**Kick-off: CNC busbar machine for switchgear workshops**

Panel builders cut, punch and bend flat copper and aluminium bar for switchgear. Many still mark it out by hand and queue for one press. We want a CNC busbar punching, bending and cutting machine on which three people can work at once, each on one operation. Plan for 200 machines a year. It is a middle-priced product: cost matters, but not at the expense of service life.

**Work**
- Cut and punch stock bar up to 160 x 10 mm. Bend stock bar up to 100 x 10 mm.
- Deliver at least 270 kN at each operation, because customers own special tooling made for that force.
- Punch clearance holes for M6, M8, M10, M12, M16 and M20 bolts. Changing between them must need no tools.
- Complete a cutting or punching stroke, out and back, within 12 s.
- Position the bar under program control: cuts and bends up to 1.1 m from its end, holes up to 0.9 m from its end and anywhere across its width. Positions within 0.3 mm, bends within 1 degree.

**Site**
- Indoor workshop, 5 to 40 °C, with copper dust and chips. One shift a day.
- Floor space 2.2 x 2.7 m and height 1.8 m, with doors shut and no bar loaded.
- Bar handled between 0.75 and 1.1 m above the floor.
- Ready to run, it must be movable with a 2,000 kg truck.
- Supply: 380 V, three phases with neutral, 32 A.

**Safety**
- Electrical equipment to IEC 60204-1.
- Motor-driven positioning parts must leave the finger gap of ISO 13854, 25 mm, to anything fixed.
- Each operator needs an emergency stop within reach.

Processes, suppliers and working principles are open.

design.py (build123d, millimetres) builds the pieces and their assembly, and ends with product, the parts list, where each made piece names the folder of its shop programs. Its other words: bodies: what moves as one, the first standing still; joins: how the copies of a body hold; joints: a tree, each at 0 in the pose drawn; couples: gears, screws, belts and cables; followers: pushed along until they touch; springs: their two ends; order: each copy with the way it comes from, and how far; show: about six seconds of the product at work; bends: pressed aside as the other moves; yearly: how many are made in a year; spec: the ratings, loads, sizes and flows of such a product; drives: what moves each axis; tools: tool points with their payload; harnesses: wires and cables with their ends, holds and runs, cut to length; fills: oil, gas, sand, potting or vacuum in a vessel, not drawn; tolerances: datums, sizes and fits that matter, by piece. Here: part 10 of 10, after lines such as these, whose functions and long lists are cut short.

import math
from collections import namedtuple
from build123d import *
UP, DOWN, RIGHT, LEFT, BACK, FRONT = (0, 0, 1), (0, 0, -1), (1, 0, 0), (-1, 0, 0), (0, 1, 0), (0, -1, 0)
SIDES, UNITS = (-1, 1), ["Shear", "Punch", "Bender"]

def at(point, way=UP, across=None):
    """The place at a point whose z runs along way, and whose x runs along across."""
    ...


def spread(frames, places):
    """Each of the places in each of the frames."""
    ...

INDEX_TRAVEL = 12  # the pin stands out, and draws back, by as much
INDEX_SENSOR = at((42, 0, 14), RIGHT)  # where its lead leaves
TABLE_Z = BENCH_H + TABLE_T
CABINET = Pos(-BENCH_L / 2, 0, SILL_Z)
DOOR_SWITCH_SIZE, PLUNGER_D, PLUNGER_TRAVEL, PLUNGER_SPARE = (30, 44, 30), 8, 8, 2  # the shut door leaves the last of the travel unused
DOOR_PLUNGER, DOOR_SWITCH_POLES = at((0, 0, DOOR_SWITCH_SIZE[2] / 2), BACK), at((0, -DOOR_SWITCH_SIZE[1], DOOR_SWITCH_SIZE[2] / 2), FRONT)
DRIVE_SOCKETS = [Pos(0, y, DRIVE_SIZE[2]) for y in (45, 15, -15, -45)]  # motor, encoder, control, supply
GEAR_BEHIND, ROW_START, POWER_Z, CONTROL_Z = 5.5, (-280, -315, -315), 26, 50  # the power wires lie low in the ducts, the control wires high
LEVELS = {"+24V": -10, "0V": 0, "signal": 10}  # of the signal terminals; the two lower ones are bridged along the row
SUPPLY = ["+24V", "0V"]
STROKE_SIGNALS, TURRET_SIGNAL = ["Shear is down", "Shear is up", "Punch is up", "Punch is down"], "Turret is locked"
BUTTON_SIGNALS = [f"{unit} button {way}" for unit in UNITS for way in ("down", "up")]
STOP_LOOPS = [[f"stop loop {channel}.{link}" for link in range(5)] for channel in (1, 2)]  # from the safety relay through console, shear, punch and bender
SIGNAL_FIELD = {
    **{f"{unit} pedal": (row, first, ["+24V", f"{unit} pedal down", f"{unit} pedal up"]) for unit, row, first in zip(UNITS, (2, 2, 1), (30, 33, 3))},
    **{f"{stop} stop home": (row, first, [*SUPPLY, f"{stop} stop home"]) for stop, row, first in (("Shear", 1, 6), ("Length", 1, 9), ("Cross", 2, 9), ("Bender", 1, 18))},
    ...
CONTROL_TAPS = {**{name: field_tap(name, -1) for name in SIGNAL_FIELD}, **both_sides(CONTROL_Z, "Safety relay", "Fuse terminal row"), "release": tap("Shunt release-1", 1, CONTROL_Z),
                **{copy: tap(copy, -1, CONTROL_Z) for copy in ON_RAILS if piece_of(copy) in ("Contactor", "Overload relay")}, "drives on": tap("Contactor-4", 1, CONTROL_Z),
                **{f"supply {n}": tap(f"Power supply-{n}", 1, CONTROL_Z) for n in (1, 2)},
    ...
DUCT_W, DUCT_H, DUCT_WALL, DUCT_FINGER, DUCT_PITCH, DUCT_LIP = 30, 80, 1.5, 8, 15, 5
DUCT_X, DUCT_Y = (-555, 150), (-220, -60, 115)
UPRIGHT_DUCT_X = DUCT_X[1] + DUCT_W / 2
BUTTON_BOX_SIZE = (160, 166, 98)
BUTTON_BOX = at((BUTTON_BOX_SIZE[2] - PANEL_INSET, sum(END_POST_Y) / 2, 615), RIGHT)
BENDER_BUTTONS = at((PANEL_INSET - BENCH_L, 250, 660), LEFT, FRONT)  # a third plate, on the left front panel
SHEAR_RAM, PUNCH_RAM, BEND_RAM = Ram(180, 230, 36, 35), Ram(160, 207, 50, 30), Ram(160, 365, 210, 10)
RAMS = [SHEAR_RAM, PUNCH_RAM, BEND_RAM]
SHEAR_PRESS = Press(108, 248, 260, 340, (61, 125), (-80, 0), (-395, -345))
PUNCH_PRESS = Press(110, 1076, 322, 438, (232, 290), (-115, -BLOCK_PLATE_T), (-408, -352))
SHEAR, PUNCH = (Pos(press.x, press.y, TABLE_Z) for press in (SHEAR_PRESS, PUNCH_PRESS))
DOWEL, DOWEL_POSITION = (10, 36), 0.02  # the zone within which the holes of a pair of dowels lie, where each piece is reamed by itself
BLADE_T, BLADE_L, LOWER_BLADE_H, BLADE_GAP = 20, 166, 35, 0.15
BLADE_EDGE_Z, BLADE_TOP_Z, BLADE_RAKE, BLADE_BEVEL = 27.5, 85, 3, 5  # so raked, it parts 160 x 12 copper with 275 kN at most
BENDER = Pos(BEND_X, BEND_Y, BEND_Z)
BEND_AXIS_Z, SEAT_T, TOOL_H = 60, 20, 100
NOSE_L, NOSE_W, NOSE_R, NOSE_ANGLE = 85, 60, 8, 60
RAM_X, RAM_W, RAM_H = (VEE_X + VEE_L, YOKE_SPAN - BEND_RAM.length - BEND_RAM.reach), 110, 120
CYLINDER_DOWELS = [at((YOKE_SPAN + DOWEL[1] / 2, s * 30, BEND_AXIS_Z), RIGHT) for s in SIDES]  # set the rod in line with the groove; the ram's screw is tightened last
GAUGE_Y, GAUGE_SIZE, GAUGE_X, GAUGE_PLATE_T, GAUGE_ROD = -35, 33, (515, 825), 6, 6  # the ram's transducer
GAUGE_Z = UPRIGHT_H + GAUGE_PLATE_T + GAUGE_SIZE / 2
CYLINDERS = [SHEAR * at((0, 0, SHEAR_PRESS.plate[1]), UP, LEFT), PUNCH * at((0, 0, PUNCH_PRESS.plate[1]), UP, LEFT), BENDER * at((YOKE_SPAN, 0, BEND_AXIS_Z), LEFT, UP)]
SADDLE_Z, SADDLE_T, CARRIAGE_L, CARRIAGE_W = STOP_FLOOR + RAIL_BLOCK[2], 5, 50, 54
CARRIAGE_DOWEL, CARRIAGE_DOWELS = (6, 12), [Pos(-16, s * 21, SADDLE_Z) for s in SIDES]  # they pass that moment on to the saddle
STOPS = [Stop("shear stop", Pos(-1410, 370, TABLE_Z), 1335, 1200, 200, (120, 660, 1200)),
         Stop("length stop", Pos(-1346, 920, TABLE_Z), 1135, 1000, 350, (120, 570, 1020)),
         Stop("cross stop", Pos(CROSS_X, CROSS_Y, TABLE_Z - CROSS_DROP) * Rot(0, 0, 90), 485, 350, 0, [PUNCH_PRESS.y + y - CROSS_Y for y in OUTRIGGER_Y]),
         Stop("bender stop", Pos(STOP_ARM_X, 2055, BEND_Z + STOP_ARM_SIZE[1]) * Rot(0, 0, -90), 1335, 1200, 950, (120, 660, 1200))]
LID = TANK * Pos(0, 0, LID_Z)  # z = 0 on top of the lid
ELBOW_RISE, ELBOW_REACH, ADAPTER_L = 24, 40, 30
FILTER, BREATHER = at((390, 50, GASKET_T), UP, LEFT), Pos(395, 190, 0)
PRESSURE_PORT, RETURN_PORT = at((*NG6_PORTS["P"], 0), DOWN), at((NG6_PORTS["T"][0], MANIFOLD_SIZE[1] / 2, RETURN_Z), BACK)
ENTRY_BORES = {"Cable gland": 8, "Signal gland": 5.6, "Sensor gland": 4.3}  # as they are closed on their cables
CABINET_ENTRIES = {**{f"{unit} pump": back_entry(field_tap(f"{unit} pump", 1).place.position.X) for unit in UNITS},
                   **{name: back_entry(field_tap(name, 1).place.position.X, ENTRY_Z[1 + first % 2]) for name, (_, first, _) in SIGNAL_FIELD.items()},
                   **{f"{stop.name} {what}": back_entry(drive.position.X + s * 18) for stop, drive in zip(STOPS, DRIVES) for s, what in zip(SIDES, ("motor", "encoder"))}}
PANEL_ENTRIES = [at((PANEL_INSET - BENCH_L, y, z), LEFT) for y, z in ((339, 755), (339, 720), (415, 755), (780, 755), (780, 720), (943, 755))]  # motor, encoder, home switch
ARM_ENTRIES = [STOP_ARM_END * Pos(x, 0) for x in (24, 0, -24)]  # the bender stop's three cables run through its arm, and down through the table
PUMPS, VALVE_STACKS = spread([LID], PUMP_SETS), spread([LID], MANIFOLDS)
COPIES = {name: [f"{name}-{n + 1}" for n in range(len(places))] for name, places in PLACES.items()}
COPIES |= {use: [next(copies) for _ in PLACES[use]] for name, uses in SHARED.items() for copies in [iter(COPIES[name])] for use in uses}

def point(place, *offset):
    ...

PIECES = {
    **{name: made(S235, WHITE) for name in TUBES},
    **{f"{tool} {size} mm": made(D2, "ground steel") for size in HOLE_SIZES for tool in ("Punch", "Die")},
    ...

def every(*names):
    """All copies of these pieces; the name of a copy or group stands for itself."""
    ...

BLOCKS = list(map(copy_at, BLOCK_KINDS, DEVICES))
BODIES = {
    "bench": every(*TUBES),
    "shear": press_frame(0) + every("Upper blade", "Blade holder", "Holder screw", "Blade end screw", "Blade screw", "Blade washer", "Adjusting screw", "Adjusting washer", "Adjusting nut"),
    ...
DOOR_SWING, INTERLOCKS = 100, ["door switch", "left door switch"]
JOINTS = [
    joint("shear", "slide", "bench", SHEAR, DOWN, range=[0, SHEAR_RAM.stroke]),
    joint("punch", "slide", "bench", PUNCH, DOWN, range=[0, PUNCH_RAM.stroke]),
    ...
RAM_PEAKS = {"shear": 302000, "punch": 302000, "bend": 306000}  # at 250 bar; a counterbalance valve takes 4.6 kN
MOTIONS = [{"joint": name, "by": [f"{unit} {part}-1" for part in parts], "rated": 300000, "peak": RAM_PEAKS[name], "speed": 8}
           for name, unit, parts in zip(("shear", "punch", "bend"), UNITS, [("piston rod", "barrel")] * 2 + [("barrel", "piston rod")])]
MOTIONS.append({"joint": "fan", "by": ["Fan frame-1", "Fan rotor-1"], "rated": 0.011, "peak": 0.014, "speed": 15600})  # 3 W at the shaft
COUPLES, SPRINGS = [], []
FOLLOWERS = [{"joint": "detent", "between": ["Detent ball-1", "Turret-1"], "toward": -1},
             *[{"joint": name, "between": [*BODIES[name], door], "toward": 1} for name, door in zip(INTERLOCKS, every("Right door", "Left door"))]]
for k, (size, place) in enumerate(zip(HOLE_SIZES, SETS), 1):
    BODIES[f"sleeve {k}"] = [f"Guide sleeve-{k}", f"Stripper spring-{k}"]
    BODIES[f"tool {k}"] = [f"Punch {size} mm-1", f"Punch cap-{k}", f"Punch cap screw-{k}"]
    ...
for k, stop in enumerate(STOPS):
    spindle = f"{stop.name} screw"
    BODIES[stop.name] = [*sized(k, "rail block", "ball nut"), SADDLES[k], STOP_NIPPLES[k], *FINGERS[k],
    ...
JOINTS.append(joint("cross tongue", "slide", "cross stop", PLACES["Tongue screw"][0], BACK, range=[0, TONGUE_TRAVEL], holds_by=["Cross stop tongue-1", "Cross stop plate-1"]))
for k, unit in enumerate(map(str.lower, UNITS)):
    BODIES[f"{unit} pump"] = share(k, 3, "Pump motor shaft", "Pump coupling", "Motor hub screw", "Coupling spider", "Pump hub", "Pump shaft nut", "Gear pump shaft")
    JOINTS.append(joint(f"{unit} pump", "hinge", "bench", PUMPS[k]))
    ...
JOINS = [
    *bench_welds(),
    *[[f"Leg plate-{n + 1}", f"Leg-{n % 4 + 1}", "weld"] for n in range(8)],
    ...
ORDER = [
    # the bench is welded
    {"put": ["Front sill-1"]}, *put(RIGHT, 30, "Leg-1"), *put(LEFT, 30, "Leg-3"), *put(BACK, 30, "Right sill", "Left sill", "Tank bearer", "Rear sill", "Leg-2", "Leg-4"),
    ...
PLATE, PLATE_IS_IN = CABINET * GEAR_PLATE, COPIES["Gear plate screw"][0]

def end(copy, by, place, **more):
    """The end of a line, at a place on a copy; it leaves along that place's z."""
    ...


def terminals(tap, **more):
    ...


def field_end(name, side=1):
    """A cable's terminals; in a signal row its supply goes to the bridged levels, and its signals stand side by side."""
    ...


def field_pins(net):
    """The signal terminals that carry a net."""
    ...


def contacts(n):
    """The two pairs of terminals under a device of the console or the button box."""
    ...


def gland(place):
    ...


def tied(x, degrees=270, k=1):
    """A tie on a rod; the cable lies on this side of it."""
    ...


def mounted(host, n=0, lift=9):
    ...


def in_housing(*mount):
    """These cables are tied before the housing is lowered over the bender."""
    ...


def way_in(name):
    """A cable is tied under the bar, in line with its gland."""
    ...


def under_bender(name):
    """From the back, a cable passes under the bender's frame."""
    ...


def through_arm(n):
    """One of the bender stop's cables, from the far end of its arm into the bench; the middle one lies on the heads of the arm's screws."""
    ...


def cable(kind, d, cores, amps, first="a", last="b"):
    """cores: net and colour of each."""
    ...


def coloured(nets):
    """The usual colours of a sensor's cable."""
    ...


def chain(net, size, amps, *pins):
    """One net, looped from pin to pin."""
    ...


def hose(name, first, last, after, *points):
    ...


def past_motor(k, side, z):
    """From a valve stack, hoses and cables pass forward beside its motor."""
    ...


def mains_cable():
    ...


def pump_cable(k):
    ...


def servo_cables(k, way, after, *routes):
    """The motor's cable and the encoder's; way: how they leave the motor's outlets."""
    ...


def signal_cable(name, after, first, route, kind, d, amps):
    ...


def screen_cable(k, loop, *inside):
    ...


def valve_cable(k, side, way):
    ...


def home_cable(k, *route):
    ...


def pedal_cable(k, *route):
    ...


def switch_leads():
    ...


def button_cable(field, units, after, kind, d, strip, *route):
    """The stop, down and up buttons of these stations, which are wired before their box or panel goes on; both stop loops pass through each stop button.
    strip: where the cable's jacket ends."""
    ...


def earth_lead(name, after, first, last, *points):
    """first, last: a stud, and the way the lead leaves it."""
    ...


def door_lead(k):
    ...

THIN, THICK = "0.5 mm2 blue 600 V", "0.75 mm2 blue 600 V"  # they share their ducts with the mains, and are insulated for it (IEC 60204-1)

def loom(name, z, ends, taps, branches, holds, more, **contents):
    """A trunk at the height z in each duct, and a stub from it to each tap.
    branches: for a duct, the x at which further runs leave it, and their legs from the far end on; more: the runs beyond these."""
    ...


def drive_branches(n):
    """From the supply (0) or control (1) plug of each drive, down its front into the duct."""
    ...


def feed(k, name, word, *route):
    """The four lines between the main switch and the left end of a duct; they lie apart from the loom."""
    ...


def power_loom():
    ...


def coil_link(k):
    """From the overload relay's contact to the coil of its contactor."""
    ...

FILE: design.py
def control_loom():
    console = ["power lamp", "key switch", *[f"{unit} start" for unit in UNITS], "light switch", "stop button"]
    safety_in, safety_out = "Safety relay-1 top", "Safety relay-1 foot"
    inputs = [*STROKE_SIGNALS, *BUTTON_SIGNALS, *[net for unit in UNITS for net in SIGNAL_FIELD[f"{unit} pedal"][2][1:]]]
    fast = ["ram A", "ram B", *[name for name in SIGNAL_FIELD if name.endswith("home")]]
    valves = [name for name in SIGNAL_FIELD if name.endswith("valve")]
    # Four fuses of 1.6 A guard the thin leads (0.14 mm2 bears 2.5 A): one for each row of sensor terminals, one for the controller and its pulse cables, one for the console
    fused = [("feed 1.1", 1), ("feed 2.1", 0.3), ("controller supply.1", 0.7), ("light switch.1", 0.5)]
    wires = [*chain("+24V unfused", THICK, 2.5, "supply 1.1", "Fuse terminal row-1 foot.1"),
             *[["+24V", f"Fuse terminal row-1 top.{n}", pin, THICK, amps] for n, (pin, amps) in enumerate(fused, 1)],
             *chain("+24V", THIN, 0.4, "controller supply.1", f"{safety_out}.4", "outputs.11"), *chain("+24V", THIN, 0.5, *[f"{name}.1" for name in console[5:0:-1]]),
             *chain("0V", THICK, 4.5, "controller supply.2", "supply 1.2", "supply 2.2", "feed 2.2", "feed 1.2"),
             *chain("0V", THIN, 0.8, "feed 1.2", f"{safety_out}.1", *[f"Contactor-{k}.1" for k in (3, 2, 1)]), *chain("0V", THIN, 0.1, "controller supply.2", "power lamp.2"),
             *chain("key on", THIN, 0.2, f"{safety_in}.1", "key switch.2", "power lamp.1"), *chain("work lamp", THIN, 0.2, "light switch.2", *field_pins("work lamp")),
             *chain("+24V", THIN, 0.5, "key switch.1", *[f"{name}.1" for name in INTERLOCKS[::-1]]), *chain("0V", THIN, 0.5, "release.2", "Contactor-1.1"),
             *chain("door is open", THIN, 0.5, *[f"{name}.2" for name in INTERLOCKS[::-1]], "release.1"),
             *chain("safe valve supply", THIN, 0.25, "outputs.1", "drives on.1"), *chain("0V", THIN, 0.25, "supply 2.2", "Contactor-4.1"),
             *chain(TURRET_SIGNAL, THIN, 0.1, "fast inputs.11", *field_pins(TURRET_SIGNAL)),
             *chain("valve supply", THICK, 4.5, "supply 2.1", f"{safety_out}.2"), *chain("safe valve supply", THICK, 4.5, f"{safety_out}.3", "outputs.1"),
             *chain("ready", THIN, 0.3, f"{safety_out}.5", "controller supply.3", "fast inputs.10"), *chain("warning lamp", THIN, 0.1, "outputs.12", *field_pins("warning lamp")),
             *[[net, f"inputs.{n}", *field_pins(net), THIN, 0.1] for n, net in enumerate(inputs, 1)],
             *[[net, f"fast inputs.{n}", *field_pins(net), THIN, 0.1] for n, net in enumerate(fast, 1)],
             *[[net, f"outputs.{n}", *field_pins(net), THICK, 1.25] for n, net in enumerate(valves, 2)]]
    for n, net in enumerate(("RS-485 A", "RS-485 B"), 1):
        wires += chain(net, "0.5 mm2 white 600 V", 0.1, f"serial.{n}", *field_pins(net))
    for n, (start, there, _, across, back) in zip((1, 3), STOP_LOOPS):
        wires += [[start, f"{safety_in}.{n + 1}", f"stop button.{n}", THIN, 0.1], [there, f"stop button.{n + 1}", *field_pins(there), THIN, 0.1],
                  [across, *field_pins(across), THIN, 0.1], [back, *field_pins(back), f"{safety_in}.{n + 2}", THIN, 0.1]]
    for k, unit in enumerate(UNITS, 1):
        wires += [[f"{unit} start", f"{unit} start.2", f"fast inputs.{6 + k}", THIN, 0.1], [f"{unit} pump on", f"outputs.{7 + k}", f"Overload relay-{k}.1", THIN, 0.25]]
    pulses = [cable("6x0.14 screened twisted-pair cable", 4.8, coloured([*SUPPLY, *[f"{stop.name} {net}" for net in ("pulse", "direction", "enable", "alarm")]]), 0.1, f"pulses {k}", f"drive {k}")
              for k, stop in enumerate(STOPS, 1)]
    ends = {**{name: field_end(name, -1) for name in SIGNAL_FIELD}, **{name: contacts(n) for n, name in enumerate(console)},
            **{name: end(copy, "ferrule", DOOR_SWITCH_POLES, pitch=DOOR_SWITCH_SIZE[0] / 3) for name, copy in zip(INTERLOCKS, every("Door switch"))},
            **{f"feed {n}": terminals(row, pins={str(k): point(PLATE * Pos(row.place.position), 0, 0, LEVELS[net]) for k, net in enumerate(SUPPLY, 1)}) for n in (1, 2) for row in [CONTROL_TAPS[f"feed {n}"]]},
            **{f"drive {k}": end(f"Servo drive-{k}", "pluggable 3.81 6", DRIVE_SOCKETS[2], keyed="each reaches only its own drive") for k in range(1, 5)}}
    holds = {**{f"roof {n + 1}": mounted("Cabinet front-1", n, 10) for n in range(4)}, "plate tie": mounted("Gear plate-1", 1, 10)}
    over_trunk = [point(PLATE, UPRIGHT_DUCT_X, y + DUCT_W, CONTROL_Z + 14) for y in DUCT_Y[:0:-1]]
    more = [*[([name, f"roof {n // 2 + 1}"], {}) for n, name in enumerate(console)], (list(holds), {"cover": "spiral"}), *[([name, f"roof {3 - n}"], {}) for n, name in enumerate(INTERLOCKS)],
            (["plate tie", *over_trunk, "cross"], {"dressed": True, "in": "Upright duct-1"})]
    return loom("Control loom", CONTROL_Z, ends, CONTROL_TAPS, {"Drive duct": drive_branches(1)}, holds, more, wires=wires, cables=pulses)


HARNESSES = [
    *[hose(f"{name} pump", f"Hose adapter-{5 + k}", f"Hose adapter-{8 + k}", "Hose adapter-10") for k, name in enumerate(UNITS)],
    hose("Shear work", "Hose elbow-4", "Hose adapter-1", "@shear unit", past_motor(0, -1, 485), (-900, 460, 490), (-400, 260, 540)),
    hose("Shear return", "Hose elbow-3", "Hose adapter-2", "@shear unit", past_motor(0, 1, 485), (-730, 500, 510), (-350, 280, 620)),
    hose("Punch work", "Hose elbow-6", "Hose adapter-3", "@punch unit", past_motor(1, -1, 485), (-520, 620, 490), (-270, 800, 520), (-190, 1020, 540)),
    hose("Punch return", "Hose elbow-5", "Hose adapter-4", "@punch unit", past_motor(1, 1, 500), (-400, 750, 560), (-280, 860, 600), (-200, 1030, 640)),
    hose("Bender work", "Hose elbow-8", "Hose elbow-1", "@bender unit", past_motor(2, -1, 485), (-1080, 550, 550), (-600, 570, 600), (-455, 590, 780), (-465, 650, 1040)),
    hose("Bender return", "Hose elbow-7", "Hose elbow-2", "@bender unit", past_motor(2, 1, 485),
         (-930, 630, 550), (-600, 610, 620), (-475, 610, 720), (-452, 610, 820), (-452, 612, 900), (-455, 650, 1040), (-490, 655, 1130), (-600, 655, 1175)),
    mains_cable(), feed(1, "Main switch feed", "mains", (-633, 265, 150), (-633, 265, 70), (-615, DUCT_Y[2], POWER_Z)),
    feed(0, "Isolator feed", "switched", (-633, 90, 150), (-655, DUCT_Y[1], 15), mounted("Gear plate-1", 2, 15), (-540, DUCT_Y[1], 15), (-490, DUCT_Y[1], POWER_Z)),
    power_loom(), control_loom(), *[coil_link(k) for k in range(3)], door_lead(0), door_lead(1),
    earth_lead("Tank", COPIES["Tank foot screw"][1], ("Earth stud-5", DOWN), ("Earth stud-6", UP)),
    *[pump_cable(k) for k in range(3)],
    *[valve_cable(k, side, way) for k in range(3) for side, way in zip(SIDES, ("work", "return"))],
    *servo_cables(0, LEFT, COPIES["Servo screw"][0], *[[gland(PANEL_ENTRIES[n]), *[tied(x + 15 * n, 210 + 60 * n, 0) for x in (-1330, -980, -640)]] for n in range(2)]),
    *servo_cables(1, BACK, COPIES["Servo screw"][4], *[[(-1525 - 20 * n, 810 + 15 * n, 890), (-1545 - 20 * n, 785, 810 - 20 * n), gland(PANEL_ENTRIES[3 + n]), (-1390, 580, 690 - 10 * n),
                                               *[tied(x + 15 * n, 120 - 60 * n, 0) for x in (-1250, -910, -570)]] for n in range(2)]),
    *servo_cables(2, BACK, COPIES["Ear screw"][7], *[[(248 + 4 * n, 830 - 15 * n, 768), (268 + 4 * n, 850 - 12 * n, 700 - 6 * n), (225, 850 - 10 * n, 668 - 8 * n), (140, 850 - 8 * n, 684 - 12 * n), (60, 850, 688 - 27 * n),
                                                      mounted("Punch post-1", n, 10), (-120, 760, 700 - 20 * n), (-115 + 15 * n, 480, 755),
                                             tied(-210 + 15 * n, 240 + 60 * n)] for n in range(2)]),
    *servo_cables(3, LEFT, COPIES["Servo screw"][12], *[[*through_arm(n), (-950 + 30 * n, 640 + 30 * n, 690), (-850 + 20 * n, 500, 700), *[tied(x + 15 * n, 300 + 60 * n, 0) for x in (-605, -400)]] for n in range(2)]),
    home_cable(0, (-1500, 410, 872), (-1530, 415, 800), gland(PANEL_ENTRIES[2]), mounted("Inner rail-1", 0)),
    home_cable(1, mounted("Punch table-1"), (-1530, 955, 800), gland(PANEL_ENTRIES[5]), mounted("Inner rail-2", 0), (-1320, 630, 695), (-1290, 530, 695), mounted("Inner rail-1", 1)),
    home_cable(2, (280, 880, 745), mounted("Punch block-1"), (60, 856, 725), mounted("Punch post-1", 2), (-130, 780, 750), mounted("Inner rail-2", 1), (-440, 510, 740)),
    home_cable(3, point(ARM_ENTRIES[2], 0, 12, 55), *through_arm(2), *under_bender("Bender stop home")),
    pedal_cable(0, mounted("Middle panel-1", 0), (-70, 580, 620), mounted("Shear post-1", 0), tied(-330)),
    pedal_cable(1, mounted("Middle panel-1", 1), (-85, 640, 560), mounted("Shear post-1", 1), tied(-400, 330)),
    pedal_cable(2, mounted("Left front panel-1"), tied(-1340, 330)),
    screen_cable(0, (-450, 360, 1060), (-500, 515, 1060), (-462, 540, 820), (-560, 500, 725)),
    screen_cable(1, (-230, 560, 1080), (-465, 565, 1020), (-448, 552, 820), (-560, 515, 715)),
    screen_cable(2, (-1020, 370, 1085), (-770, 525, 1120), in_housing("Bender housing-1", 2, 10), (-540, 500, 1085), (-468, 515, 990), (-452, 538, 870), (-456, 540, 780), (-560, 485, 735)),
    signal_cable("Warning lamp", "Housing screw-1", end("Warning lamp-1", "lead", at((0, 0, -14), DOWN)),
                 [in_housing("Bender housing-1", 0), in_housing("Bender housing-1", 1), (-445, 510, 1160), in_housing("Housing end-1", 0), (-436, 545, 850), (-440, 548, 780), (-490, 520, 740)], "2x0.5 cable", 4.8, 0.1),
    signal_cable("Transducer", COPIES["Transducer rod screw"][0], end("Transducer body-1", "lead", at((GAUGE_X[1], GAUGE_Y, GAUGE_Z), RIGHT)),
                 [(-450, 543, 1148), mounted("Bender frame-1"), (-445, 552, 830), (-490, 520, 750)], "4x0.25 screened cable", 5.3, 0.1),
    signal_cable("Work lamp", "Housing screw-1", end("Work lamp base-1", "lead", at((0, 0, 0), DOWN)),
                 [(-442, 605, 1100), in_housing("Housing end-1", 1), (-436, 568, 820), (-500, 525, 740)], "2x0.5 cable", 4.8, 0.2),
    switch_leads(),
    signal_cable("Index pin", "Stroke switch-4", end("Index plunger body-1", "lead", INDEX_SENSOR),
                 [(35, 800, 740), (40, 835, 660), mounted("Punch post-1", 3), (-110, 770, 640), (-105, 560, 740), mounted("Inner rail-1", 4), (-420, 480, 745)], "3x0.25 cable", ENTRY_BORES["Sensor gland"], 0.1),
    button_cable("Button box", [0, 1], "Button box grommet-1", "9x0.34", 7, BUTTON_BOX * Pos(6, 6, -85),
                 point(BUTTON_BOX, 6, 6, -BUTTON_BOX_SIZE[2]), (-130, 620, 700), mounted("Inner rail-1", 3, 10), *way_in("Button box")),
    button_cable("Bender buttons", [2], BLOCKS[-1], "7x0.25", 5.6, BENDER_BUTTONS * Pos(0, -6, -115),
                 *[mounted("Cabinet back-1", n, 10) for n in range(3)], (-650, 200, 655), (-636, 210, 712), gland(CABINET * CABINET_ENTRIES["Bender buttons"])),
]

CYCLE = [({"index pin": INDEX_TRAVEL}, 0.3),
         ({"shear stop": 650, "length stop": 450, "cross stop": 60, "bender stop": -600, "turret": 60}, 1.6),
         ({"index pin": 0}, 0.3),
         ({"shear": SHEAR_RAM.stroke, "punch": PUNCH_RAM.stroke, "bend": BEND_RAM.stroke}, 1.8),
         ({"shear": 0, "punch": 0, "bend": 0}, 1.4),
         ({"shear stop": 0, "length stop": 0, "cross stop": 200, "bender stop": 0}, 1.4)]
ROTORS = ["fan", *[f"{name.lower()} pump" for name in UNITS]]
SHOW = [{"move": {**move, **dict.fromkeys(ROTORS, round(450 * sum(time for _, time in CYCLE[:n])))}, "seconds": seconds} for n, (move, seconds) in enumerate(CYCLE, 1)]


def dowelled(places, depth):
    """Reamed holes whose distance is held to that of their mates; depth: along each place to a point in its hole."""
    return {"features": [{"at": point(place, 0, 0, depth), "size": "H7", "position": DOWEL_POSITION} for place in places]}


TOLERANCES = {"Long saddle": dowelled(CARRIAGE_DOWELS, SADDLE_T / 2), "Stop carriage": dowelled(CARRIAGE_DOWELS, CARRIAGE_DOWEL[1] - 2),
              "Bender frame": dowelled(CYLINDER_DOWELS, -DOWEL[1] / 4),
              "Bender cylinder base": dowelled(spread([CYLINDERS[2].inverse() * BENDER], CYLINDER_DOWELS), -3 * DOWEL[1] / 4)}

product = {
    "name": "CNC busbar punching, bending and cutting machine",
    "yearly": 200,
    "pieces": {name: entry if "bought" in entry else {"folder": name.lower().replace(" ", "_").replace("-", "_"), **entry} for name, entry in PIECES.items()},
    "bodies": BODIES,
    "joins": JOINS,
    "joints": JOINTS,
    "couples": COUPLES,
    "followers": FOLLOWERS,
    "springs": SPRINGS,
    "bends": [["Cushion-1", "Upper blade-1"]],
    "drives": MOTIONS,
    "tools": [{"on": "Shear table-1", "at": [-500, SHEAR_PRESS.y, TABLE_Z], "payload_kg": 57}, {"on": "Punch table-1", "at": [-500, PUNCH_PRESS.y, TABLE_Z], "payload_kg": 57},
              {"on": "Bending table-1", "at": point(BENDER, SEAT_T + NOSE_L, 0, 0), "payload_kg": 57},
              {"on": "Upper blade-1", "at": point(SHEAR, BLADE_GAP, 0, BLADE_EDGE_Z), "payload_kg": 0},
              {"on": "Punch beam-1", "at": point(PUNCH, 0, 0, PUNCH_PRESS.beam[0]), "payload_kg": 0},
              {"on": "Ram block-1", "at": point(BENDER, RAM_X[0], RAM_W / 3, BEND_AXIS_Z), "payload_kg": 0}],
    "harnesses": HARNESSES,
    "tolerances": TOLERANCES,
    "fills": [{"in": "Tank trough-1", "of": "mineral oil", "litres": 90}],
    "order": ORDER,
    "show": SHOW,
    "spec": {"grams": 1500000,
             "size": [1975, 2400, 1570],  # over the servos, the bender's stop and the lamp
             "volts": 380, "watts": 13300,
             "mates": [["Bell housing-1", "IEC 112 B5 bell"], ["Manifold-1", "NG6 subplate"], ["Servo bracket-1", "servo 60 input"], ["Cabinet front-1", "22 hole"]],
             "work": [{"drive": name, "by": "fluid", "out": name, "travel": ram.stroke, "newtons": 300000, "rated": RAM_PEAKS[name]} for name, ram in zip(("shear", "punch", "bend"), RAMS)]
                     + [{"drive": stop.name, "by": "motor", "out": stop.name, "travel": stop.travel, "newtons": 170, "rated": 360} for stop in STOPS],
             "flows": [{"of": "oil", "bar": 5, "in": point(stack * PRESSURE_PORT, 0, 0, ADAPTER_L - 3), "out": point(LID * FILTER, 0, 0, -85), "bore": 5} for stack in VALVE_STACKS],  # valves at rest
             "loads": [{"in": f"{name} barrel-1", "bar": 250} for name in UNITS]},
}
